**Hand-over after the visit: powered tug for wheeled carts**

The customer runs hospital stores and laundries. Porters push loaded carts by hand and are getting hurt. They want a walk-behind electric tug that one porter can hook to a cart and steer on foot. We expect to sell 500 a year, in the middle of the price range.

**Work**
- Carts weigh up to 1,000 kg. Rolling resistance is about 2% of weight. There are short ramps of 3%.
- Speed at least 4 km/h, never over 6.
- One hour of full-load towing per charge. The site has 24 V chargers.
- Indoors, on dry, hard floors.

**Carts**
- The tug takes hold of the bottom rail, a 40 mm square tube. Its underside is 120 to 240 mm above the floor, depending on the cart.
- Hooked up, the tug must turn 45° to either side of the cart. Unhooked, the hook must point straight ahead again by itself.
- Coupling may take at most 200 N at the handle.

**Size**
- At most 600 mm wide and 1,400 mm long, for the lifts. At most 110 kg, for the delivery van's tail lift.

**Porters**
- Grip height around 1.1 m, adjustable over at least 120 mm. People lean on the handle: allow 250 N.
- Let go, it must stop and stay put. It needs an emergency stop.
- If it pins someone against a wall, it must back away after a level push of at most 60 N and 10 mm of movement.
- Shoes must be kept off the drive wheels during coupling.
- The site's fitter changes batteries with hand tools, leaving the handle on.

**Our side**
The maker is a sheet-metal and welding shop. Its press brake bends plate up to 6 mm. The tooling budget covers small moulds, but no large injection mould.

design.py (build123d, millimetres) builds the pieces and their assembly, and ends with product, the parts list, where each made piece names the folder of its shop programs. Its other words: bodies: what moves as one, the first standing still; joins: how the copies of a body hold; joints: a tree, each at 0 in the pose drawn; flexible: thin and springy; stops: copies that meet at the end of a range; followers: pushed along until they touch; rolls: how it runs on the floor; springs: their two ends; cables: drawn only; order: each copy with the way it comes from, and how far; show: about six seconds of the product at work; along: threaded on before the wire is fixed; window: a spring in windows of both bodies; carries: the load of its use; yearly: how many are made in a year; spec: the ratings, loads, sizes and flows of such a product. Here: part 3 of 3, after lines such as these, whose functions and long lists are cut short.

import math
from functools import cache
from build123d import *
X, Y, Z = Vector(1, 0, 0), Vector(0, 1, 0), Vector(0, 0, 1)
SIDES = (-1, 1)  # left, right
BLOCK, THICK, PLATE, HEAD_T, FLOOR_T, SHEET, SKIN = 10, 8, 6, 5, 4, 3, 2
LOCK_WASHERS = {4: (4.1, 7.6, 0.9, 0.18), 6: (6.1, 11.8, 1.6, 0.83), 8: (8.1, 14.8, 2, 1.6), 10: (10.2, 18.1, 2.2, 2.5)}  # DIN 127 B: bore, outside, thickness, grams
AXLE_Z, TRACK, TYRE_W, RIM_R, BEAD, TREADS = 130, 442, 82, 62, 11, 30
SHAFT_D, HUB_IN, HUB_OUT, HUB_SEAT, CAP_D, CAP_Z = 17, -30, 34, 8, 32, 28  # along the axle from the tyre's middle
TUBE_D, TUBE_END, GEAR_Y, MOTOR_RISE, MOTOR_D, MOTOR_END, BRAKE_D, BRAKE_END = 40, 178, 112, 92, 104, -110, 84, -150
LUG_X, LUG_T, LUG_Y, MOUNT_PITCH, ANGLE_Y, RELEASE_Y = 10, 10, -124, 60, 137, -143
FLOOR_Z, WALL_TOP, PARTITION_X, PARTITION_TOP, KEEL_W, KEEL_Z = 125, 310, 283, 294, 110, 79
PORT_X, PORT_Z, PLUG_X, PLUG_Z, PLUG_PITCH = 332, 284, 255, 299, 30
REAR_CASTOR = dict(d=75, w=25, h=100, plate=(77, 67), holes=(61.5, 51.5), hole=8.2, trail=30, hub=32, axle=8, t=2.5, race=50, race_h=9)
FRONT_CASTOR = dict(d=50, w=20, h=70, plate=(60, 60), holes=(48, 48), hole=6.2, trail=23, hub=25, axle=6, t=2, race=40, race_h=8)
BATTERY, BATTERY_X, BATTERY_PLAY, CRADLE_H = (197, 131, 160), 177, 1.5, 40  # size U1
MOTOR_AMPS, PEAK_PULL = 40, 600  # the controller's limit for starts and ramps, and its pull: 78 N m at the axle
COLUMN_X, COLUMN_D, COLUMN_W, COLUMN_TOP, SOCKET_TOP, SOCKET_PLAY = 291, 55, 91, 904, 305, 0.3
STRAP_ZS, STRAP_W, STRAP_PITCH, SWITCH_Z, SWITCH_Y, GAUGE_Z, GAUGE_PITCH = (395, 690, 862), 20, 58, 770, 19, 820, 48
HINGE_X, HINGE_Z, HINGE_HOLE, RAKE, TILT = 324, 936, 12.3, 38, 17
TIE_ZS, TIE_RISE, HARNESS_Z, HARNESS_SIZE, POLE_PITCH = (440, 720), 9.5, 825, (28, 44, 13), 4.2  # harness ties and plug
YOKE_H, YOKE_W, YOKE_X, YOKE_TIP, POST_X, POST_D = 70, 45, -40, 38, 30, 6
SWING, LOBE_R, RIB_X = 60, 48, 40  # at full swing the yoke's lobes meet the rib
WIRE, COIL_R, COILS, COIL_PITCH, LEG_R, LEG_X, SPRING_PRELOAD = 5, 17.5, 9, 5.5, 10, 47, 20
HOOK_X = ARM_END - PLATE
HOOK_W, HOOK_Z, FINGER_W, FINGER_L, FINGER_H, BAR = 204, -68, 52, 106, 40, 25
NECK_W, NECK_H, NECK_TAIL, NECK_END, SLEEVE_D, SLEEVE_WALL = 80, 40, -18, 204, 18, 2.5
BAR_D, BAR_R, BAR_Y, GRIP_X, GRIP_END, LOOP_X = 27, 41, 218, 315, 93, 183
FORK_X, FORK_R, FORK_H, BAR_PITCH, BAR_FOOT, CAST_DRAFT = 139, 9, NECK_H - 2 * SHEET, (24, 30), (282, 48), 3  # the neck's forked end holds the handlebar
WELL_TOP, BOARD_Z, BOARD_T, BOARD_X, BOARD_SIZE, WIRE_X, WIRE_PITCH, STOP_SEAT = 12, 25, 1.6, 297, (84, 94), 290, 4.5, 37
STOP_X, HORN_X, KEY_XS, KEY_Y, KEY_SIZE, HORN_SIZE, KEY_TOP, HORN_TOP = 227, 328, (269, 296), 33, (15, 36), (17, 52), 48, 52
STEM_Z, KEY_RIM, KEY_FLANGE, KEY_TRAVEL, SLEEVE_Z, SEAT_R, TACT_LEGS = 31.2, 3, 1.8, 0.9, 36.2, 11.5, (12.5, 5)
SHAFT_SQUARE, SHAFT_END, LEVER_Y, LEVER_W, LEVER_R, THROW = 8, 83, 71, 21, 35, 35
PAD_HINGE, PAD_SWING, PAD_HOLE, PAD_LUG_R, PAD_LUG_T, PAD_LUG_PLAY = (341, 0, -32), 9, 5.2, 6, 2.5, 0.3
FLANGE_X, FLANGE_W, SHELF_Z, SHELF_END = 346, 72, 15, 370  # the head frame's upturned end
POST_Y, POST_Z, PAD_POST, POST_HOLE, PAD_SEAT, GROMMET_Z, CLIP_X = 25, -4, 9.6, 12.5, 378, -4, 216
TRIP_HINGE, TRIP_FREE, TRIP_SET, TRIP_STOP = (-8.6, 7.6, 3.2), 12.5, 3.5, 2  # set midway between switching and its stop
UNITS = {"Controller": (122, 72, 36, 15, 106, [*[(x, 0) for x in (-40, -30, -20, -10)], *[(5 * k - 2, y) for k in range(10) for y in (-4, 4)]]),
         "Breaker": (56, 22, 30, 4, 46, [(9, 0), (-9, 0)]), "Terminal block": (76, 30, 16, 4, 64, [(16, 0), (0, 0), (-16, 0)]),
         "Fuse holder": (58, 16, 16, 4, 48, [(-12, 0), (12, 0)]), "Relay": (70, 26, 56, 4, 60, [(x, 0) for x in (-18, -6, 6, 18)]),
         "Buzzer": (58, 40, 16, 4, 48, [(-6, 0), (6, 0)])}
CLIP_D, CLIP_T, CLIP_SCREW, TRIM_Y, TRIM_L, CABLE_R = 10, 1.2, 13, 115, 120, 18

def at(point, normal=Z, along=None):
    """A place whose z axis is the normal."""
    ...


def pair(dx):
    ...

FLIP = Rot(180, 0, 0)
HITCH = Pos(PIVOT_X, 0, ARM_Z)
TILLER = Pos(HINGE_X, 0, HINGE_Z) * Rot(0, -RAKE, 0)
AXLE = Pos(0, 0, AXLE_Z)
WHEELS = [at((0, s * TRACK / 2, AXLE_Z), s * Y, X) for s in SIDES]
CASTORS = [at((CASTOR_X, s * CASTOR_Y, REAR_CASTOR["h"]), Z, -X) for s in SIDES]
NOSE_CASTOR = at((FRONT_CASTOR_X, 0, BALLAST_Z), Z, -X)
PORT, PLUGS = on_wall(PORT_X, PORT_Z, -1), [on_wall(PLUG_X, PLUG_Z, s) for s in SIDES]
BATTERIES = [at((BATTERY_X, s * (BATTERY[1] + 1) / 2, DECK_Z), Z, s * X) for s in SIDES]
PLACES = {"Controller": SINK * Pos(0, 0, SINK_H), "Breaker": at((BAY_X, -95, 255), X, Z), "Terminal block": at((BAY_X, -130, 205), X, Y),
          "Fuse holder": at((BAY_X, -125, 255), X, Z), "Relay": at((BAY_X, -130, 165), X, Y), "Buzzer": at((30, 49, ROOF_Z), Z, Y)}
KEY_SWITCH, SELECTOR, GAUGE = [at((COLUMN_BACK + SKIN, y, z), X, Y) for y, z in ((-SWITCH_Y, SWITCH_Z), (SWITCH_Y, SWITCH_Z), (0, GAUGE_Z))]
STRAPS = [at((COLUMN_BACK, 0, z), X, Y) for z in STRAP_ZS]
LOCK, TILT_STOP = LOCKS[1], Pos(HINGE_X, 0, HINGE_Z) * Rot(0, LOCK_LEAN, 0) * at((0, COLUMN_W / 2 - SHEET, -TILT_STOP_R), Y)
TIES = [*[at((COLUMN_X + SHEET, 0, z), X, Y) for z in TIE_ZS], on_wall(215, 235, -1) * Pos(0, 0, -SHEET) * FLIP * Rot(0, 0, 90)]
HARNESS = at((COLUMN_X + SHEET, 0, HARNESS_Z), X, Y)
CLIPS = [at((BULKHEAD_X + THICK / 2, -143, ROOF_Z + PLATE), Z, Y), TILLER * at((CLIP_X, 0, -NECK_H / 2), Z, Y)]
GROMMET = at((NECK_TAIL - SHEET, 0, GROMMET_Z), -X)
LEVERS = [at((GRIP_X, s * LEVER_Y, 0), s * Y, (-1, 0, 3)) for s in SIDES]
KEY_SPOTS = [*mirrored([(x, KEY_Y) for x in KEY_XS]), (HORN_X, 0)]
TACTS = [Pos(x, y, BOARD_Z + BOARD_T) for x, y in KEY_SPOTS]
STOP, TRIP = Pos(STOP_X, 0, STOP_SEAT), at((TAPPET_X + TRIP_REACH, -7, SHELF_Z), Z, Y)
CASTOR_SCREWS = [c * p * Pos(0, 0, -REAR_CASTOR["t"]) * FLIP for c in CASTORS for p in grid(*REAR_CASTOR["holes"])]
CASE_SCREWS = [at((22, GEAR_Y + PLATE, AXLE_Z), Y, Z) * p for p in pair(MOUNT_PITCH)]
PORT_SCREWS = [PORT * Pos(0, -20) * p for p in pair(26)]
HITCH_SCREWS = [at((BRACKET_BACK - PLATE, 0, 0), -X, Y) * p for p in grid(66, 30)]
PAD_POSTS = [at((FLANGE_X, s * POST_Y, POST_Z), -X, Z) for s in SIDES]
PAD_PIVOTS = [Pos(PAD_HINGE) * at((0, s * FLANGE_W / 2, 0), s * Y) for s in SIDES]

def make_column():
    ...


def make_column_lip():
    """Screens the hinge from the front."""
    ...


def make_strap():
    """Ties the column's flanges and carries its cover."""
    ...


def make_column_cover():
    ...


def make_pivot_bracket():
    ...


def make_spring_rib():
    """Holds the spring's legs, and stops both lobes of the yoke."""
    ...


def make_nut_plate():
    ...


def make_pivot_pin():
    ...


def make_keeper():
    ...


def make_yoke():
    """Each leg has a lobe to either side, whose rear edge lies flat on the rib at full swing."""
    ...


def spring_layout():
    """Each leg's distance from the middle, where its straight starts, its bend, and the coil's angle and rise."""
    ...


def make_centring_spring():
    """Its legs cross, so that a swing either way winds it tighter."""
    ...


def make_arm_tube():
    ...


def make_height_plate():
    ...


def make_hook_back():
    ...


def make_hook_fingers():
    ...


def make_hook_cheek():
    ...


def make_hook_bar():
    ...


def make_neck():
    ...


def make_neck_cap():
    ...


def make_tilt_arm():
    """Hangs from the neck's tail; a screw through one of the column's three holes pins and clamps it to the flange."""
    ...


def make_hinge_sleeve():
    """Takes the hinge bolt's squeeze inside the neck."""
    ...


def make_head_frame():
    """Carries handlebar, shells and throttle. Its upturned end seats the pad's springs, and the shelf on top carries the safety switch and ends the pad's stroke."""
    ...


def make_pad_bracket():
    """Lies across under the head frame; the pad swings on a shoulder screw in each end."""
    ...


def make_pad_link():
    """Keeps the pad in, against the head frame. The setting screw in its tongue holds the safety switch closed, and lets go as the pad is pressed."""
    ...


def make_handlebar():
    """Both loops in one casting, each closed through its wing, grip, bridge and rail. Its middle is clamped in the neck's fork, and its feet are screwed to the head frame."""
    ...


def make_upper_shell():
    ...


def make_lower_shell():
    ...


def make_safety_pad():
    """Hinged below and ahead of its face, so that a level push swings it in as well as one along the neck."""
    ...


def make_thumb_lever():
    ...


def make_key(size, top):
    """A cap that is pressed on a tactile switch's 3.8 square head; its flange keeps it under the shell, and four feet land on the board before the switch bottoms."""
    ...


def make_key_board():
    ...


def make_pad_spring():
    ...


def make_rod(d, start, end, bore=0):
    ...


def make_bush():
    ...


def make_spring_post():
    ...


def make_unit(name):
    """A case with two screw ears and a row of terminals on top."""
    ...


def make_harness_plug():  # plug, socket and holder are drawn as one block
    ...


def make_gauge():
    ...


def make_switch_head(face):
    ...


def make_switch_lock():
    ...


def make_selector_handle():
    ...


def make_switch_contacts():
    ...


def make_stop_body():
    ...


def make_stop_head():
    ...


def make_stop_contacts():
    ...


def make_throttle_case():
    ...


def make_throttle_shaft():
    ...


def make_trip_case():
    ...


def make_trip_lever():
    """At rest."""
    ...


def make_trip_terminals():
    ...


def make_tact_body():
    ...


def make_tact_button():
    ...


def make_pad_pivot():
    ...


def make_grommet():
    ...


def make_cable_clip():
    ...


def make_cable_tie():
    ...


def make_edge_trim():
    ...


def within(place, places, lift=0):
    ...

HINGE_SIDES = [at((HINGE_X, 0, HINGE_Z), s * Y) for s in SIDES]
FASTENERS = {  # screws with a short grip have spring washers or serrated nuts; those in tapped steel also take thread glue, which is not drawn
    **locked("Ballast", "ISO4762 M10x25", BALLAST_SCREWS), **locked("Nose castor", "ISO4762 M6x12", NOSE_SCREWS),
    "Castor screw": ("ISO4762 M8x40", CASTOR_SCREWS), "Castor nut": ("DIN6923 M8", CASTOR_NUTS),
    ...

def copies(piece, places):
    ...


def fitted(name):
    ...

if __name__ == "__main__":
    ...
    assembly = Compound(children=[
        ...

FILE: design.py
        PLACES["Fuse holder"] * make_unit("Fuse holder"),  # Fuse holder-1
        PLACES["Relay"] * make_unit("Relay"),  # Relay-1
        PLACES["Buzzer"] * make_unit("Buzzer"),  # Buzzer-1

        *copies(make_edge_trim(), [Pos(PARTITION_X + FLOOR_T / 2, s * TRIM_Y, PARTITION_TOP) for s in SIDES]),  # Edge trim
        *copies(make_cable_clip(), CLIPS),  # Cable clip
        Pos() * make_column(),  # Column-1
        Pos() * make_column_lip(),  # Column lip-1
        *copies(make_strap(), STRAPS),  # Column strap
        *copies(make_cable_tie(), TIES),  # Cable tie
        HARNESS * make_harness_plug(),  # Harness plug-1
        Pos() * make_column_cover(),  # Column cover-1
        GAUGE * make_gauge(),  # Battery gauge-1
        KEY_SWITCH * make_switch_head(19),  # Key switch head-1
        KEY_SWITCH * make_switch_lock(),  # Key switch lock-1
        KEY_SWITCH * make_rod(28.6, -7, -SKIN, 22),  # Key switch nut-1
        KEY_SWITCH * make_switch_contacts(),  # Key switch contacts-1
        SELECTOR * make_switch_head(23),  # Selector head-1
        SELECTOR * make_selector_handle(),  # Selector handle-1
        SELECTOR * make_rod(28.6, -7, -SKIN, 22),  # Selector nut-1
        SELECTOR * make_switch_contacts(),  # Selector contacts-1
        HITCH * make_pivot_bracket(),  # Pivot bracket-1
        HITCH * make_spring_rib(),  # Spring rib-1
        HITCH * make_nut_plate(),  # Nut plate-1
        HITCH * make_pivot_pin(),  # Pivot pin-1
        HITCH * make_keeper(),  # Keeper-1
        HITCH * make_centring_spring(),  # Centring spring-1
        HITCH * make_yoke(),  # Yoke-1
        *copies(make_bush(), within(HITCH, [FLIP, Pos()], YOKE_H / 2)),  # Pivot bush

        HITCH * Pos(POST_X, 0) * make_spring_post(),  # Spring post-1
        HITCH * make_arm_tube(),  # Arm tube-1
        HITCH * make_height_plate(),  # Height plate-1
        HITCH * make_hook_back(),  # Hook back-1
        HITCH * make_hook_fingers(),  # Hook fingers-1
        *copies(make_hook_cheek(), [HITCH * Pos(HOOK_X, s * (HOOK_W + PLATE) / 2, HOOK_Z) for s in SIDES]),  # Hook cheek
        HITCH * Pos(HOOK_X - THICK - BAR / 2, 0, HOOK_Z + PLATE + BAR / 2) * make_hook_bar(),  # Hook bar-1
        TILLER * make_neck(),  # Neck-1
        TILLER * make_neck_cap(),  # Neck cap-1
        TILLER * GROMMET * make_grommet(),  # Grommet-1
        TILLER * make_tilt_arm(),  # Tilt arm-1
        HINGE_SIDES[1] * make_hinge_sleeve(),  # Hinge sleeve-1
        TILLER * make_handlebar(),  # Handlebar-1
        TILLER * make_head_frame(),  # Head frame-1
        TILLER * make_pad_bracket(),  # Pad bracket-1
        *copies(make_pad_pivot(), within(TILLER, PAD_PIVOTS)),  # Pad pivot
        TILLER * make_upper_shell(),  # Upper shell-1
        TILLER * make_lower_shell(),  # Lower shell-1
        TILLER * make_throttle_case(),  # Throttle case-1
        TILLER * LEVERS[1] * Pos(0, 0, -LEVER_Y) * make_throttle_shaft(),  # Throttle shaft-1
        *copies(make_thumb_lever(), within(TILLER, LEVERS)),  # Thumb lever
        TILLER * make_safety_pad(),  # Safety pad-1
        *copies(make_pad_spring(), within(TILLER, [p * FLIP for p in PAD_POSTS], HEAD_T)),  # Pad spring
        TILLER * make_pad_link(),  # Pad link-1
        TILLER * TRIP * make_trip_case(),  # Safety switch case-1
        TILLER * TRIP * Pos(TRIP_HINGE) * Rot(0, 0, TRIP_SET - TRIP_FREE) * Pos(TRIP_HINGE).inverse() * make_trip_lever(),  # Safety switch lever-1
        TILLER * TRIP * make_trip_terminals(),  # Safety switch terminals-1
        TILLER * STOP * make_stop_body(),  # Emergency stop body-1
        TILLER * STOP * make_stop_head(),  # Emergency stop head-1
        TILLER * STOP * make_rod(20, -6, -2, 16),  # Emergency stop nut-1
        TILLER * STOP * make_stop_contacts(),  # Emergency stop contacts-1
        TILLER * Pos(BOARD_X, 0, BOARD_Z) * make_key_board(),  # Key board-1
        *copies(make_tact_body(), within(TILLER, TACTS)),  # Tactile switch body
        *copies(make_tact_button(), within(TILLER, TACTS)),  # Tactile switch button
        *copies(make_key(KEY_SIZE, KEY_TOP), [TILLER * Pos(x, y, STEM_Z) for x, y in KEY_SPOTS[:4]]),  # Head key
        TILLER * Pos(HORN_X, 0, STEM_Z) * make_key(HORN_SIZE, HORN_TOP),  # Horn button-1
        *fitted("Ballast washer"),  # Ballast washer
        *fitted("Ballast screw"),  # Ballast screw
        *fitted("Nose castor washer"),  # Nose castor washer
        *fitted("Nose castor screw"),  # Nose castor screw
        *fitted("Castor screw"),  # Castor screw
        *fitted("Castor nut"),  # Castor nut
        *fitted("Lug screw"),  # Lug screw
        *fitted("Case washer"),  # Case washer
        *fitted("Case screw"),  # Case screw
        *fitted("Angle washer"),  # Angle washer
        *fitted("Angle screw"),  # Angle screw
        *fitted("Wheel washer"),  # Wheel washer
        *fitted("Wheel screw"),  # Wheel screw
        *fitted("Outer cover screw"),  # Outer cover screw
        *fitted("Outer cover nut"),  # Outer cover nut
        *fitted("Guard screw"),  # Guard screw
        *fitted("Rear guard washer"),  # Rear guard washer
        *fitted("Rear guard screw"),  # Rear guard screw
        *fitted("Rear guard nut"),  # Rear guard nut
        *fitted("Bracket washer"),  # Bracket washer
        *fitted("Bracket screw"),  # Bracket screw
        *fitted("Plug screw"),  # Plug screw
        *fitted("Port screw"),  # Port screw
        *fitted("Clamp washer"),  # Clamp washer
        *fitted("Clamp screw"),  # Clamp screw
        *fitted("Clamp nut"),  # Clamp nut
        *fitted("Cover washer"),  # Cover washer
        *fitted("Cover screw"),  # Cover screw
        *fitted("Cover nut"),  # Cover nut
        *fitted("Column screw"),  # Column screw
        *fitted("Column nut"),  # Column nut
        *fitted("Panel washer"),  # Panel washer
        *fitted("Panel screw"),  # Panel screw
        *fitted("Gauge screw"),  # Gauge screw
        *fitted("Gauge nut"),  # Gauge nut
        *fitted("Controller screw"),  # Controller screw
        *fitted("Unit screw"),  # Unit screw
        *fitted("Lead clip screw"),  # Lead clip screw
        *fitted("Harness clip screw"),  # Harness clip screw
        *fitted("Hinge washer"),  # Hinge washer
        *fitted("Hinge bolt"),  # Hinge bolt
        *fitted("Hinge nut"),  # Hinge nut
        *fitted("Tilt washer"),  # Tilt washer
        *fitted("Tilt lock washer"),  # Tilt lock washer
        *fitted("Tilt screw"),  # Tilt screw
        *fitted("Tilt stop"),  # Tilt stop
        *fitted("Hitch washer"),  # Hitch washer
        *fitted("Hitch screw"),  # Hitch screw
        *fitted("Keeper washer"),  # Keeper washer
        *fitted("Keeper screw"),  # Keeper screw
        *fitted("Hook washer"),  # Hook washer
        *fitted("Hook screw"),  # Hook screw
        *fitted("Fork screw"),  # Fork screw
        *fitted("Handlebar screw"),  # Handlebar screw
        *fitted("Foot screw"),  # Foot screw
        *fitted("Shell screw"),  # Shell screw
        *fitted("Board screw"),  # Board screw
        *fitted("Throttle screw"),  # Throttle screw
        *fitted("Trip screw"),  # Trip screw
        *fitted("Lever screw"),  # Lever screw
        *fitted("Pad screw"),  # Pad screw
        *fitted("Setting screw"),  # Setting screw
        *fitted("Setting nut"),  # Setting nut
    ])


# ---------------------------------------------------------------- Wiring

def spot(place, x=0, y=0, z=0):
    return (place * Pos(x, y, z)).position


def pin(unit, k):
    return spot(PLACES[unit], *UNITS[unit][5][k], UNITS[unit][2] + 5)


def lead(d, colour, *route):
    """A wire through points of the frame, or through (body, point)."""
    route = [p if isinstance(p, list) else ["frame", Vector(p)] for p in route]
    near = zip(route[:1] + route, route[1:] + route[-1:])
    return {"d": d, "finish": colour + " plastic", "through": [[*p, (b[1] - a[1]).normalized()] for p, (a, b) in zip(route, near)]}


def run(d, colour, *corners):
    """A cable in the frame: straight runs, with a bend of CABLE_R at each corner."""
    corners = [Vector(p) for p in corners]
    ways = [(b - a).normalized() for a, b in zip(corners, corners[1:])]
    through = [(corners[0], ways[0])]
    for p, u, v in zip(corners[1:], ways, ways[1:]):
        half = math.radians(u.get_angle(v) / 2)
        reach, rise = CABLE_R * math.tan(half), CABLE_R / math.cos(half) - CABLE_R
        through += [(p - reach * u, u), (p + rise * (v - u).normalized(), (u + v).normalized()), (p + reach * v, v)]
    return {"d": d, "finish": colour + " plastic", "through": [["frame", *p] for p in [*through, (corners[-1], ways[-1])]]}


def head(x, y, z, place=Pos()):
    return ["tiller", spot(TILLER * place, x, y, z)]


def strand(k):
    """A wire's place in the harness, four abreast: to the side, and in depth."""
    return 2.1 * (k % 4 - 1.5), 2.1 * (k // 4 - 1)


def riser(k):
    """From the rear bay up the inside of the column, through its ties."""
    y, x = strand(k)
    x += COLUMN_X + SHEET + TIE_RISE - 1
    return [(368, y, 255), (x + 25, y, 315), *[(x, y, z + dz) for z in TIE_ZS for dz in (-25, 0, 15)]]


def pole(k, end):
    """Out of the harness plug's lower (-1) or upper (1) end."""
    return [spot(HARNESS, POLE_PITCH * (k % 6 - 2.5), end * (HARNESS_SIZE[1] / 2 + out), POLE_PITCH * (1 + k // 6)) for out in (0, 8)]


def neck(k):
    """From the harness plug in a slack bow to the grommet, under the hinge sleeve, and along the neck to the clip."""
    y, d = strand(k)
    low = CLIP_D / 2 + CLIP_T - NECK_H / 2 + 0.4
    way = [(NECK_TAIL - 6, GROMMET_Z - 3), (NECK_TAIL + 2, GROMMET_Z - 3.4), *[(x, low) for x in (-2, 6, 14, 40, CLIP_X - 40, CLIP_X - 10, CLIP_X + 7)]]
    return [*pole(k, 1), (COLUMN_X + 9 + d, y, COLUMN_TOP - 10), *[head(x, y, z - d) for x, z in way]]


def harness(k, colour, below, above):
    """A wire to the head, parted at the harness plug."""
    return [lead(2, colour, *below, *pole(k, -1)[::-1]), lead(2, colour, *neck(k), *above)]


def logic(k, out=14):
    return [pin("Controller", 4 + k), pin("Controller", 4 + k) + out * X]


def forward(beside, above):
    """The corners of the way behind the column, over the partition's edge trim, along the left wall clear of the batteries, and through the clip on the bulkhead."""
    clip = spot(CLIPS[0], 0, 0, CLIP_D / 2 + CLIP_T)
    behind_tie, ahead = sorted((spot(TIES[2], 0, y, TIE_RISE) for y in (-40, 40)), key=lambda p: -p.X)
    return [*[Vector(p) + (-beside, 0, above) for p in ((378, 60, 275), (378, -90, 295))], Vector(325, beside - 142, PARTITION_TOP + 12 + above),
            *[Vector(p) + (-above, beside, above) for p in ((263, -142, PARTITION_TOP + 12), behind_tie)], ahead + (0, beside, above),
            *[Vector(p) + (above, beside, above) for p in ((95, -147, ahead.Z), clip + 29 * X)], clip + (-24, beside, above)]


def battery_post(k, pole):
    return spot(BATTERIES[k], 80 * pole, 45, BATTERY[2] + 15)


def contact(place, pole):
    return spot(place, 8 * pole, 0, -SHEET - 30)


def motor_pin(x):
    return [(x, MOTOR_END - 6, 305), (x, MOTOR_END + 5, AXLE_Z + MOTOR_RISE + MOTOR_D / 2 + 3)]


def wiring():
    plus, minus, bay = pin("Terminal block", 0), pin("Terminal block", 1), 30 * X
    poles = ((1, "red"), (-1, "black"))
    (coil, coil_return), line, load = [[pin("Relay", k), pin("Relay", k) + 14 * X] for k in (0, 1)], pin("Relay", 2), pin("Relay", 3)
    return [
        *[run(5, c, battery_post(k, p), *([(263, 135 * s, 324)] if p * s > 0 else [(120, 118 * s, 317), (238, 128 * s, 317)]), contact(PLUGS[k], -p))
          for k, s in enumerate(SIDES) for p, c in poles],
        run(5, "black", contact(PLUGS[0], 1), (300, -158, 316), (392, -90, 312), (392, 90, 312), (300, 158, 316), contact(PLUGS[1], -1)),  # in series for 24 V
        run(5, "red", contact(PLUGS[0], -1), (250, -135, 299), (290, -122, 305), (348, -105, 308), pin("Breaker", 0) + 26 * X, pin("Breaker", 0)),
        run(5, "black", contact(PLUGS[1], 1), (275, 125, 303), (385, 100, 303), (402, 50, 240), (402, -132, 212), minus),
        run(5, "red", pin("Breaker", 1), pin("Breaker", 1) + 26 * X, plus + (40, 8, 0), plus),
        run(5, "red", plus, plus + (64, -2, 6), line + 24 * X, line),  # all drive and brake current passes the relay's contact
        *[run(5, c, start, (388 - 2 * p, start.Y, start.Z - 8 * k), pin("Controller", k) + (44 - 2 * p) * X, pin("Controller", k))
          for k, ((p, c), start) in enumerate(zip(poles, (load, minus)))],
        *[run(5, c, contact(PORT, p), (335, -150, 240), end) for (p, c), end in zip(poles, (plus, pin("Terminal block", 2)))],  # charging, through the breaker
        lead(2, "yellow", spot(PORT, 0, -12, -SHEET - 30), (345, -150, 262), (378, -70, 240), *logic(19)[::-1]),  # no driving while charging
        *[run(5, c, pin("Controller", k), pin("Controller", k) + bay, *forward(2.5 * p, 0), *motor_pin(x)) for k, x, (p, c) in zip((2, 3), (-24, -8), poles)],
        # brake coil, in series with the release lever's switch: with the lever off, the controller finds it open and won't drive
        *[run(2, c, *logic(k, 26), *forward(p, -3.4), *motor_pin(x)) for k, x, (p, c) in zip((0, 1), (8, 24), poles)],
        *[run(2, c, *logic(2 + k, 26), *forward(p, 3.4), (30 - 2 * p, -90, 314), pin("Buzzer", k) + (-16 * p, -34, 1), pin("Buzzer", k)) for k, (p, c) in enumerate(poles)],
        lead(2, "red", plus, plus + (12, -4, 18), pin("Fuse holder", 0)),  # fuse, key and emergency stop in series feed the relay's coil and the controller's enable input
        lead(2, "red", pin("Fuse holder", 1), pin("Fuse holder", 1) + bay, (368, -60, 250), *riser(0), spot(KEY_SWITCH, 0, -15, -50), spot(KEY_SWITCH, 0, -15, -44)),
        *harness(0, "red", [spot(KEY_SWITCH, 0, 15, -44), spot(KEY_SWITCH, 0, 17, -49)], [head(4.4, -6.6, z, STOP) for z in (-44, -34)]),
        *harness(1, "red", [*coil, (378, -60, 215), *riser(1)], [head(4.4, 6.6, z, STOP) for z in (-44, -34)]),
        lead(2, "red", *coil, (384, 0, 170), *logic(4)[::-1]), lead(2, "black", *coil_return, pin("Terminal block", 2) + bay, pin("Terminal block", 2)),
        *[lead(2, c, *logic(5 + k), *riser(12 + k), spot(SELECTOR, -9, 15 * p, -49), spot(SELECTOR, 0, 15 * p, -49), spot(SELECTOR, 0, 15 * p, -44)) for k, (p, c) in enumerate(poles)],
        *[lead(2, c, *logic(7 + k), *riser(14 + k), (COLUMN_X + 20, -2 * p, GAUGE_Z - 30), spot(GAUGE, -8 * p, 0, -30)) for k, (p, c) in enumerate(poles)],
        *[wire for k, c in enumerate(("red", "white", "black"))
          for wire in harness(2 + k, c, [*logic(9 + k), *riser(2 + k)], [head(GRIP_X - 68, 8 * k - 8, -2), head(GRIP_X - 54, 8 * k - 8, 8)])],
        *[wire for k, c in enumerate(("black", "white", "green", "red", "yellow"))  # the horn and each pair of speed keys have an input of their own
          for wire in harness(5 + k, c, [*logic(12 + k), *riser(5 + k)], [*[head(WIRE_X - x, 14 + 2.1 * k, z) for x, z in ((48, -4), (38, 18), (18, 22.4))],
                                                                           head(WIRE_X, WIRE_PITCH * (k - 2), BOARD_Z - 0.5)])],
        *[wire for k, x in enumerate((-8, 0.8))  # the pad's own loop, shut while the pad is out; when it opens, parked or driving, the controller backs the tug away
          for wire in harness(10 + k, "blue", [*logic(17 + k), *riser(10 + k)],
                              [*[head(u, v, w + 2.1 * k) for u, v, w in ((255, -26, -11), (300, -26, -14), (326, -26, 8), (345, -20, 17), (372, -20, 17))],
                               head(x, -14, 3.2, TRIP), head(x, -9, 3.2, TRIP)])],
    ]


# ---------------------------------------------------------------- Product

FRAME_PAINT, LIGHT_PAINT, ZINC, LIGHT_PLASTIC = "#b4b8bc paint", "#dcdee0 paint", "zinc steel", "#eeeeea plastic"
STEEL, SHEET_STEEL = "mild steel S235", "steel DC01"
MADE = [
    (STEEL, FRAME_PAINT, "Drive housing, Bulkhead, Nose, Ballast, Floor, Battery stop, Keel, Partition, Column socket, Left wall, Right wall, Foot guard, Axle angle"),
    (STEEL, FRAME_PAINT, "Left wheel guard, Right wheel guard, Left outer cover, Right outer cover, Pivot bracket, Spring rib"),
    (STEEL, LIGHT_PAINT, "Column, Column lip, Column strap, Yoke, Arm tube, Height plate, Hook back, Hook fingers, Hook cheek, Hook bar"),
    (STEEL, LIGHT_PAINT, "Neck, Neck cap, Tilt arm, Hinge sleeve, Head frame, Pad bracket"), ("aluminium A356", LIGHT_PAINT, "Handlebar"),
    (SHEET_STEEL, FRAME_PAINT, "Rear guard"), (SHEET_STEEL, LIGHT_PAINT, "Column cover"), (SHEET_STEEL, ZINC, "Pad link"),
    (STEEL, ZINC, "Front bracket, Left rear bracket, Right rear bracket, Castor spacer, Axle spacer, Nut plate, Keeper, Battery clamp"),
    ("steel C45", ZINC, "Pivot pin, Retainer"), ("spring steel", "blackened steel", "Centring spring, Pad spring"),
    ("aluminium 6063-T6", "aluminium", "Heat sink"), ("FR4", "green plastic", "Key board"),
    ("ABS", LIGHT_PLASTIC, "Top cover, Collar, Upper shell, Lower shell"), ("ABS", "#a8acb0 plastic", "Safety pad, Head key, Horn button"),
    ("PA6", "#a8acb0 plastic", "Thumb lever"),
]
BLACK, GREY = ("pa6", "black plastic"), ("pa6", "grey plastic")
BOUGHT = {  # each unit's pieces: material, finish, grams
    "transaxle 24 V 350 W, 3000 rpm motor, 32:1 gears, differential, spring brake whose release lever opens a switch in the coil circuit": {
        "Transaxle case": ("aluminium", "aluminium", 4200), "Transaxle motor": ("steel", "dark grey paint", 5200), "Brake release": ("steel", ZINC, 25), "Half shaft": ("steel", "steel", 215)},
    "keyed drive wheel 260 x 82 on a 4 inch rim, foam-filled, bore 17": {"Tyre": ("rubber", "#4a4c4e rubber", 1900), "Hub": ("aluminium", "aluminium", 900)},
    "snap-in hub cap 32 mm": {"Hub cap": (*GREY, 4)}, "parallel key DIN6885 A 5 x 5 x 25, steel C45": {"Shaft key": ("steel C45", "bright steel", 4.7)},
    "swivel castor, top plate 77 x 67, 75 x 25 polyurethane, 75 kg": {"Castor plate": (ZINC, ZINC, 153), "Castor fork": (ZINC, ZINC, 194), "Castor wheel": ("polyurethane", "grey", 87)},
    "swivel castor, top plate 60 x 60, 50 x 20 nylon, 50 kg": {"Nose castor plate": (ZINC, ZINC, 86), "Nose castor fork": (ZINC, ZINC, 93), "Nose castor wheel": (*GREY, 26)},
    "flanged composite bush 25 x 28 x 11.5, flange 35": {"Pivot bush": ("mild steel strip with sintered bronze and PTFE lining", "tin-plated steel", 15)},
    "slotted spring pin ISO 8752 6 x 70, heavy duty": {"Spring post": ("spring steel", "blackened steel", 9.3)},
    "rubber grommet for a 20 mm hole, 20 x 15, 3 mm panel": {"Grommet": ("rubber", "black rubber", 2.2)}, "nylon P-clip 10 mm, 10 wide, M4, black": {"Cable clip": (*BLACK, 0.85)},
    "self-adhesive mount 19 x 19 with a 2.5 mm tie": {"Cable tie": (*BLACK, 1.2)}, "push-on edge trim for 4 mm plate, cut to 120": {"Edge trim": ("rubber", "black rubber", 6)},
    "sealed lead-acid battery U1, 12 V 36 Ah": {"Battery": ("ABS", "dark grey plastic", 10500)},
    "self-adhesive EPDM sponge strip 25 x 10, cut to 250": {"Battery strip": ("foam", "black rubber", 9)},
    "12-pole harness connector, 4.2 pitch, latching, mated pair in a self-adhesive holder": {"Harness plug": ("pa6", "white plastic", 14)},

    "shoulder screw 5 x 6, M4, 12.9": {"Pad pivot": ("alloy steel 12.9", "blackened steel", 3.4)},
    "two-pole battery connector 50 A, mated pair": {"Battery plug": (*BLACK, 50)}, "two-pole charge socket 50 A with a pilot contact": {"Charge socket": ("PC", "red plastic", 35)},
    f"programmed DC motor controller 24 V 90 A, limited to {MOTOR_AMPS} A, with brake check": {"Controller": (*BLACK, 300)}, "thermal circuit breaker 40 A": {"Breaker": (*BLACK, 35)},
    "barrier terminal block, 3 poles, 60 A, with a two-pole shorting link": {"Terminal block": (*BLACK, 60)}, "fuse holder with 5 A fuse": {"Fuse holder": (*BLACK, 15)},
    "power relay 24 V 80 A, 1 NO, screw terminals, coil with diode": {"Relay": (*GREY, 85)}, "buzzer 24 V": {"Buzzer": (*BLACK, 20)}, "battery gauge 24 V": {"Battery gauge": (*BLACK, 40)},
    "panel key switch 22 mm, 2 positions, maintained, 1 NO": {
        "Key switch head": (*BLACK, 12), "Key switch nut": (*GREY, 2.5), "Key switch lock": ("zinc alloy", "chrome", 24), "Key switch contacts": (*GREY, 20)},
    "panel selector switch 22 mm, 2 positions, maintained, 1 NO": {
        "Selector head": (*BLACK, 12), "Selector nut": (*GREY, 2.5), "Selector handle": (*BLACK, 7), "Selector contacts": (*GREY, 20)},
    "emergency stop button 16 mm, 30 mm head, twist release, 1 NC": {
        "Emergency stop body": (*BLACK, 5), "Emergency stop head": ("pa6", "red plastic", 6), "Emergency stop nut": (*GREY, 1.5), "Emergency stop contacts": (*GREY, 5)},
    "wig-wag throttle unit 5k, 8 mm square shaft, spring return to centre": {"Throttle case": (*BLACK, 90), "Throttle shaft": ("steel", "steel", 100)},
    "subminiature microswitch with lever, 20 x 10, 5 A, solder": {
        "Safety switch case": ("pbt", "black plastic", 1.3), "Safety switch lever": ("stainless steel 301", "stainless steel", 0.2), "Safety switch terminals": ("brass", "silver-plated", 0.28)},
    "long-travel tactile switch 12 x 12 x 7.3, through-hole, square head, sealed IP67, 5 N, makes at 0.5 of 1.3 mm": {
        "Tactile switch body": (*BLACK, 0.85), "Tactile switch button": ("pom", "grey plastic", 0.12)},
}


def thread(d, pitch, start, end, male=False):
    return {"male": male, "d": d, "pitch": pitch, "from": start, "to": end}


def tapped(places, d, pitch, start, end):
    return [thread(d, pitch, spot(p, z=-start), spot(p, z=-end)) for p in places]

THREADS = {
    "Transaxle case": tapped(within(AXLE.inverse(), CASE_SCREWS), 8, 1.25, PLATE, 24), "Half shaft": tapped([Pos(0, 0, HUB_SEAT - 0.5)], 8, 1.25, 0, 24),
    "Battery plug": tapped(pair(PLUG_PITCH), 4, 0.7, SHEET, 14), "Charge socket": tapped(within(PORT.inverse(), PORT_SCREWS), 3, 0.5, SHEET, 14),
    "Throttle shaft": tapped([at((0, 0, s * SHAFT_END), s * Z) for s in SIDES], 4, 0.7, 0, 13),
    **{name + " head": [thread(22, 1.5, -2 * Z, -16 * Z, True)] for name in ("Key switch", "Selector")},
    **{name + " nut": [thread(22, 1.5, -2 * Z, -7 * Z)] for name in ("Key switch", "Selector")},
    "Emergency stop body": [thread(16, 1, -0.5 * Z, -9.5 * Z, True)], "Emergency stop nut": [thread(16, 1, -2 * Z, -6 * Z)],
    "Pad pivot": [thread(4, 0.7, -2 * Z, -8 * Z, True)],
}
SOLD_AS = {**{f"DIN127 M{d}": {"bought": f"spring lock washer M{d}, DIN 127 B, {bore} x {across} x {t}", "material": "spring steel", "finish": ZINC, "grams": grams}
              for d, (bore, across, t, grams) in LOCK_WASHERS.items()},
           "DIN6923 M8": {"bought": "serrated flange nut M8, class 8, zinc plated, DIN 6923", "material": "steel", "finish": ZINC, "grams": 7.9,
                          "threads": [thread(8, 1.25, 0 * Z, 8 * Z)]}}
ALONG, ACROSS = TILLER.x_axis.direction, TILLER.z_axis.direction  # of the neck


def named(names, k=None):
    """Copy names: the k-th copy of each piece, or else the first, or all of a fastener."""
    return [f"{n}-{i + 1}" for n in names.split(", ") for i in ([k] if k is not None else range(len(FASTENERS[n][1]) if n in FASTENERS else 1))]


def both(names):
    return named(names, 0) + named(names, 1)


def put(names, way=None, travel=0):
    names = named(names) if isinstance(names, str) and names[0] != "@" else [names] if isinstance(names, str) else names
    return {"put": names, "from": way, "travel": travel} if way else {"put": names}


def group(name, steps, way, travel):
    return [{"group": name, "steps": steps}, put("@" + name, way, travel)]


def drive(*names, room=2):
    """Steps that bring in fasteners along their axes, those of one direction together."""
    steps = {}
    for name in names:
        size, places = FASTENERS[name]
        for k, place in enumerate(places):
            way = place.z_axis.direction
            steps.setdefault((name, *(round(v, 3) for v in way)), put([], way, float((size + "x12").split("x")[1]) + room))["put"].append(f"{name}-{k + 1}")
    return list(steps.values())


def clinched(plate, way, travel):
    """Presses a plate's nuts into it, and then brings it in."""
    nuts = [(nut, FASTENERS[nut[:-2]][1][int(nut[-1]) - 1]) for nut, owner in CLINCHED.items() if owner == plate]
    return group(plate.lower(), [put([plate if plate[-1].isdigit() else plate + "-1"]), *[put([nut], place.z_axis.direction, 5) for nut, place in nuts]], way, travel)


def sides(names, travel, axis=Y):
    return [put(named(names, k), s * axis, travel) for k, s in enumerate(SIDES)]


def panel_switch(name, parts, way):
    return [put(", ".join(f"{name} {p}" for p in parts), way, 20), put(name + " nut", -way, 20), put(name + " contacts", -way, 20)]


def joint(name, kind, on, place, axis, span=None, **more):
    return {"name": name, "type": kind, "on": on, "moves": name, "at": place.position, "axis": axis, **({"range": span} if span else {}), **more}


def castor_joints(name, place, size):
    return [joint(name + " fork", "hinge", "frame", place, Z), joint(name + " wheel", "hinge", name + " fork", place * Pos(-size["trail"], 0, size["d"] / 2 - size["h"]), Y)]


def joined(kind, *pairs):
    return [[*(n if n[-1].isdigit() else n + "-1" for n in p.split(" + ")), kind] for p in pairs]


SIDE_NAMES, KEY_CAPS = ("left", "right"), [f"Head key-{k}" for k in (1, 2, 3, 4)] + ["Horn button-1"]
CLINCHED = dict(zip(named("Outer cover nut, Rear guard nut, Cover nut, Clamp nut"), [
    *2 * ["Left outer cover"], *2 * ["Right outer cover"], *2 * ["Left wall"], *2 * ["Right wall"], *both("Front bracket"), "Left rear bracket", "Right rear bracket",
    *both("Battery stop")]))
UNSCREWED = 11 * 360  # the tilt screw is clear of the column
product = {
    "name": "Walk-behind electric tug", "yearly": 500,
    "pieces": {
        **{n: {"folder": n.lower().replace(" ", "_"), "material": m, "finish": f} for m, f, names in MADE for n in names.split(", ")},
        **{n: {"bought": unit, "material": m, "finish": f, "grams": g, **({"threads": THREADS[n]} if n in THREADS else {}), **({"flexible": True} if n in ("Cable clip", "Grommet", "Edge trim") else {})}
           for unit, parts in BOUGHT.items() for n, (m, f, g) in parts.items()},
        **{n: SOLD_AS.get(size, {"bought": size}) for n, (size, _) in FASTENERS.items()}},
    "bodies": {
        "frame": [],
        **{f"{s} wheel": named("Half shaft, Shaft key, Hub, Tyre, Retainer, Wheel washer, Wheel screw, Hub cap", k) for k, s in enumerate(SIDE_NAMES)},
        **{f"{s} castor {p}": named("Castor " + p, k) for k, s in enumerate(SIDE_NAMES) for p in ("fork", "wheel")},
        "nose castor fork": named("Nose castor fork"), "nose castor wheel": named("Nose castor wheel"),
        "arm": named("Yoke, Spring post, Arm tube, Height plate, Hook back, Hook fingers, Hook bar, Hook washer, Hook screw") + both("Hook cheek, Pivot bush"),
        "tiller": named("Neck, Neck cap, Grommet, Tilt arm, Hinge sleeve, Head frame, Pad bracket, Handlebar, Upper shell, Lower shell, Throttle case, Safety switch case, Safety switch terminals, Key board, Emergency stop body, "
                        "Emergency stop nut, Emergency stop contacts, Fork screw, Handlebar screw, Foot screw, Shell screw, Board screw, Throttle screw, Trip screw, Harness clip screw, Tilt stop")
        + ["Cable clip-2"] + both("Pad spring, Pad pivot") + [f"Tactile switch body-{k + 1}" for k in range(5)],
        "tilt screw": named("Tilt screw, Tilt washer, Tilt lock washer"),
        "throttle": named("Throttle shaft, Lever screw") + both("Thumb lever"), "pad": named("Safety pad, Pad link, Pad screw, Setting screw, Setting nut"),
        "safety switch": named("Safety switch lever"), "emergency stop": named("Emergency stop head"), "key": named("Key switch lock"),
        "selector": named("Selector handle"), "brake release": named("Brake release"),
        **{cap.lower(): [cap, f"Tactile switch button-{k + 1}"] for k, cap in enumerate(KEY_CAPS)}},
    "joins": [
        *joined("weld", "Drive housing + Bulkhead", "Drive housing + Nose", "Bulkhead + Keel", "Bulkhead + Floor", "Keel + Floor", "Floor + Partition",  # MIG fillets
                "Floor + Battery stop-1", "Floor + Battery stop-2", "Partition + Column socket", "Floor + Column socket", *[f"{s} wall + {p}" for s in ("Left", "Right") for p in ("Floor", "Bulkhead", "Partition")],
                *[f"{s} wall + {s} wheel guard" for s in ("Left", "Right")],
                *[f"Column + Column strap-{k}" for k in (1, 2, 3)], "Column + Column lip", "Pivot bracket + Spring rib", "Yoke + Arm tube", "Arm tube + Height plate",
                "Hook back + Hook fingers", *[f"Hook cheek-{k} + Hook {p}" for k in (1, 2) for p in ("back", "fingers", "bar")],
                "Neck + Neck cap", "Neck + Tilt arm", "Neck cap + Tilt arm", "Neck + Head frame", "Head frame + Pad bracket", "Neck + Hinge sleeve"),
        *joined("press", "Yoke + Pivot bush-1", "Yoke + Pivot bush-2", "Yoke + Spring post", *[f"{cap} + Tactile switch button-{k + 1}" for k, cap in enumerate(KEY_CAPS)],
                *[f"{nut} + {plate}" for nut, plate in CLINCHED.items()]),
        *joined("snap", "Hub-1 + Hub cap-1", "Hub-2 + Hub cap-2", "Grommet + Neck cap"),
        *joined("glue", "Column + Cable tie-1", "Column + Cable tie-2", "Left wall + Cable tie-3", "Column + Harness plug", "Battery clamp + Battery strip"),
        *joined("clamp", "Partition + Edge trim-1", "Partition + Edge trim-2"),
        *joined("solder", *[f"Key board + Tactile switch body-{k + 1}" for k in range(5)]),
        *joined("rests", "Battery-1 + Floor", "Battery-2 + Floor", "Collar + Top cover")],  # cradles and the hold-down bar shut the batteries in
    "joints": [
        *[joint(f"{s} wheel", "hinge", "frame", WHEELS[k], Y, holds_by=[f"Half shaft-{k + 1}", "Transaxle case-1"]) for k, s in enumerate(SIDE_NAMES)],
        *castor_joints("left castor", CASTORS[0], REAR_CASTOR), *castor_joints("right castor", CASTORS[1], REAR_CASTOR), *castor_joints("nose castor", NOSE_CASTOR, FRONT_CASTOR),
        joint("arm", "hinge", "frame", HITCH, Z, [-SWING, SWING]),
        joint("tiller", "hinge", "frame", TILLER, -Y, [-TILT, TILT], holds_by=["Tilt screw-1", "Column-1"], after={"tilt screw": UNSCREWED}),
        joint("tilt screw", "screw", "tiller", LOCK, Y, [0, UNSCREWED], pitch=1.25, comes_out=True),
        joint("throttle", "hinge", "tiller", TILLER * LEVERS[1], Y, [-THROW, THROW], holds_by="hand"),  # let go, the unit's own spring centres it
        joint("pad", "hinge", "tiller", TILLER * Pos(PAD_HINGE), -Y, [0, PAD_SWING]),
        joint("safety switch", "hinge", "tiller", TILLER * TRIP * Pos(TRIP_HINGE), ACROSS, [TRIP_STOP - TRIP_SET, TRIP_FREE - TRIP_SET]),
        joint("emergency stop", "slide", "tiller", TILLER * STOP, -ACROSS, [0, 4]),  # it latches down, and a twist frees it
        *[joint(cap.lower(), "slide", "tiller", TILLER * place, -ACROSS, [0, KEY_TRAVEL]) for cap, place in zip(KEY_CAPS, TACTS)],
        joint("key", "hinge", "frame", KEY_SWITCH, X, [-90, 0]), joint("selector", "hinge", "frame", SELECTOR, X, [-90, 0]),
        joint("brake release", "hinge", "frame", Pos(0, RELEASE_Y, AXLE_Z + MOTOR_RISE), Y, [-20, 0], holds_by=["Brake release-1", "Transaxle motor-1"])],
    "stops": [
        *[{"joint": "arm", "at": s * SWING, "between": ["Yoke-1", "Spring rib-1"]} for s in SIDES],
        *[{"joint": "tiller", "at": s * TILT, "between": ["Tilt stop-1", "Column-1"]} for s in SIDES],
        *[{"joint": cap.lower(), "at": KEY_TRAVEL, "between": [cap, "Key board-1"]} for cap in KEY_CAPS],
        {"joint": "pad", "at": 0, "between": ["Pad link-1", "Head frame-1"]}, {"joint": "pad", "at": PAD_SWING, "between": ["Safety pad-1", "Head frame-1"]}],
    "followers": [{"joint": "safety switch", "between": ["Safety switch lever-1", "Setting screw-1"], "toward": 1}],
    "springs": [
        {"copy": "Centring spring-1", "window": True, "from": ["frame", spot(HITCH, LEG_X, -spring_layout()[0], -spring_layout()[4] / 2)],
         "to": ["arm", spot(HITCH, LEG_X, spring_layout()[0], spring_layout()[4] / 2)]},
        *[{"copy": f"Pad spring-{k + 1}", "from": ["tiller", spot(TILLER, FLANGE_X + HEAD_T, s * POST_Y, POST_Z)], "to": ["pad", spot(TILLER, PAD_SEAT, s * POST_Y, POST_Z)]}
          for k, s in enumerate(SIDES)]],
    "rolls": {"along": X, "wheels": [[f"{s} {w}", f"{p}-{k + 1}"] for k, s in enumerate(SIDE_NAMES) for w, p in (("wheel", "Tyre"), ("castor wheel", "Castor wheel"))]},
    "cables": wiring(),  # their crimped lugs, the boots on the battery posts and the harness's sleeve are left off
    "order": [
        put("Drive housing"), put("Bulkhead", X, 20), put("Nose", -X, 20), put("Keel", X, 20), put("Floor", Z, 200), put("Column socket", Z, 200), put("Partition", Z, 200),
        *[step for stop in both("Battery stop") for step in clinched(stop, Z, 200)],
        *[step for k, s in enumerate(SIDES) for step in clinched(f"{SIDE_NAMES[k].title()} wall", s * Y, 60)],
        put("Left wheel guard", -Y, 60), put("Right wheel guard", Y, 60),
        put("Ballast", -X, 160), *drive("Ballast washer", "Ballast screw"), put("Nose castor plate, Nose castor fork, Nose castor wheel", -Z, 30), *drive("Nose castor washer", "Nose castor screw"),
        put(both("Castor spacer"), -Z, 30), *[put(named("Castor plate, Castor fork, Castor wheel", k), -Z, 30) for k in (0, 1)],
        *[{"put": [f"Castor screw-{k + 1}"], "path": [-42 * Z, (p.position.Y - CASTORS[k // 4].position.Y) * Y, -100 * Z]} for k, p in enumerate(CASTOR_SCREWS)], *drive("Castor nut", room=70),
        put("Nut plate", Y, 160),
        *group("hitch", [
            put("Pivot bracket"), put("Spring rib", -X, 80),
            *group("arm", [put("Yoke"), put("Arm tube", -X, 20), put("Height plate", -X, 20), put("Centring spring", X, 70), *sides("Pivot bush", 15, Z), put("Spring post", Z, 75)], -X, 80),
            put("Pivot pin", -Z, 100), put("Keeper", X, 10), *drive("Keeper washer", "Keeper screw")], -X, 160),
        *[{"put": named(name, k), "path": [-out * X, 2 * p.position.Y * Y]} for name, out in (("Hitch washer", 4), ("Hitch screw", 28)) for k, p in enumerate(HITCH_SCREWS)],
        put(named("Transaxle case, Transaxle motor, Brake release") + both("Half shaft"), Y, 400),
        put("Axle spacer", -Y, 50), put("Axle angle", Y, 130), *drive("Lug screw", "Case washer", "Case screw", "Angle washer", "Angle screw"),
        *clinched("Left outer cover", -Y, 130), *clinched("Right outer cover", Y, 130), *drive("Outer cover screw"),
        put(both("Shaft key"), X, 10), *sides("Hub, Tyre", 60), *sides("Retainer", 30), *drive("Wheel washer", "Wheel screw", room=12), *sides("Hub cap", 20),
        *[{"put": named("Foot guard", k), "path": [27 * s * Y, -90 * X]} for k, s in enumerate(SIDES)], *drive("Guard screw"),
        *group("column", [put("Column"), put([f"Column strap-{k}" for k in (1, 2, 3)], X, 50), put("Column lip", Z, 20), put(both("Cable tie") + named("Harness plug"), X, 60)], Z, 200),
        *drive("Column screw", "Column nut"), put(both("Edge trim") + named("Cable clip"), Z, 30), *drive("Lead clip screw"), put(["Cable tie-3"], Y, 30),
        put("Heat sink", X, 40), put("Controller, Breaker, Terminal block, Fuse holder, Relay", X, 15), put("Buzzer", Z, 30), *drive("Controller screw", room=40), *drive("Unit screw", room=100),
        put(both("Battery plug") + named("Charge socket"), Z, 70), *drive("Plug screw", "Port screw"),
        *[step for plate in [*both("Front bracket"), "Left rear bracket", "Right rear bracket"] for step in clinched(plate, Z, 70)], *drive("Bracket washer", "Bracket screw"), put(both("Battery"), Z, 210),
        *group("clamp", [put("Battery clamp"), put("Battery strip", -Z, 10)], Z, 60), *drive("Clamp washer", "Clamp screw"),
        put("Rear guard", X, 90), *drive("Rear guard washer", "Rear guard screw"), {"put": named("Top cover"), "path": [100 * Z, -160 * X]}, *drive("Cover washer", "Cover screw"), put("Collar", Z, 630),
        *group("tiller", [
            put("Neck"), put("Hinge sleeve", -ALONG, 40), put("Neck cap", -ALONG, 10), put("Tilt arm", Y, 20),
            *group("head frame", [put("Head frame"), put("Pad bracket", -ACROSS, 20)], -ACROSS, 50),
            {"put": named("Handlebar"), "path": [(NECK_END - FORK_X + 1) * ALONG, 60 * ACROSS]}, *drive("Fork screw", "Handlebar screw"),
            put("Grommet", -ALONG, 15), put(["Cable clip-2"], ACROSS, 50), *drive("Harness clip screw"),
            put("Safety switch case, Safety switch lever, Safety switch terminals", ACROSS, 50), *drive("Trip screw"),
            *group("pad", [put("Safety pad"), put(both("Pad spring"), -ALONG, 40)], ALONG, 50), *sides("Pad pivot", 16),
            {"group": "link", "steps": [put("Pad link"), *drive("Setting nut", "Setting screw")]}, {"put": ["@link"], "path": [-10 * ALONG, 50 * ACROSS]}, *drive("Pad screw"),
            put("Lower shell", -ACROSS, 70), *drive("Foot screw"),
            *group("throttle", [put("Throttle case, Throttle shaft"), *sides("Thumb lever", 25), *drive("Lever screw")], ACROSS, 70), *drive("Throttle screw"),
            *group("lid", [put("Upper shell"), *panel_switch("Emergency stop", ("body", "head"), ACROSS),
                           *group("board", [put("Key board"), *[put(named("Tactile switch body, Tactile switch button", k), ACROSS, 10) for k in range(5)],
                                            put(KEY_CAPS, ACROSS, 10)], -ACROSS, 55), *drive("Board screw")], ACROSS, 70), *drive("Shell screw")], Z, 110),
        put(both("Hinge washer"), Z, 40), *drive("Hinge bolt", "Hinge nut", "Tilt stop", "Tilt washer", "Tilt lock washer", "Tilt screw"),
        *group("panel", [put("Column cover"), put("Battery gauge", X, 35), *drive("Gauge screw", "Gauge nut"),
                         *panel_switch("Key switch", ("head", "lock"), X), *panel_switch("Selector", ("head", "handle"), X)], X, 60), *drive("Panel washer", "Panel screw"),
        *group("hook", [put("Hook fingers"), put("Hook back", Z, 20), put("Hook bar", Z, 40), *sides("Hook cheek", 20)], -X, 20), *drive("Hook washer", "Hook screw")],
    "show": [{"move": {"key": -90}, "seconds": 0.5}, {"move": {"throttle": 30}, "seconds": 0.5}, {"move": {"roll": 500, "arm": 45}, "seconds": 2},
             {"move": {"throttle": -30, "arm": -45}, "seconds": 1}, {"move": {"roll": 0, "arm": 0}, "seconds": 1.5}, {"move": {"throttle": 0, "pad": PAD_SWING}, "seconds": 0.5}],
    "carries": [{"on": ["Hook fingers-1"], "newtons": 196, "way": -X}],
    "spec": {"volts": 24, "watts": 350, "size": [1200, 540, 1202], "grams": 96500,
             # the most that the drive pulls; what the fingers bear beside the rated pull before the tug tips onto its nose castor
             "loads": [{"on": "Hook fingers-1", "newtons": PEAK_PULL, "way": -X}, {"on": "Hook fingers-1", "newtons": 100, "way": -Z},
                       {"on": "Handlebar-1", "newtons": 250, "way": -Z}, {"on": "Safety pad-1", "newtons": 250, "way": -ALONG}]},
}
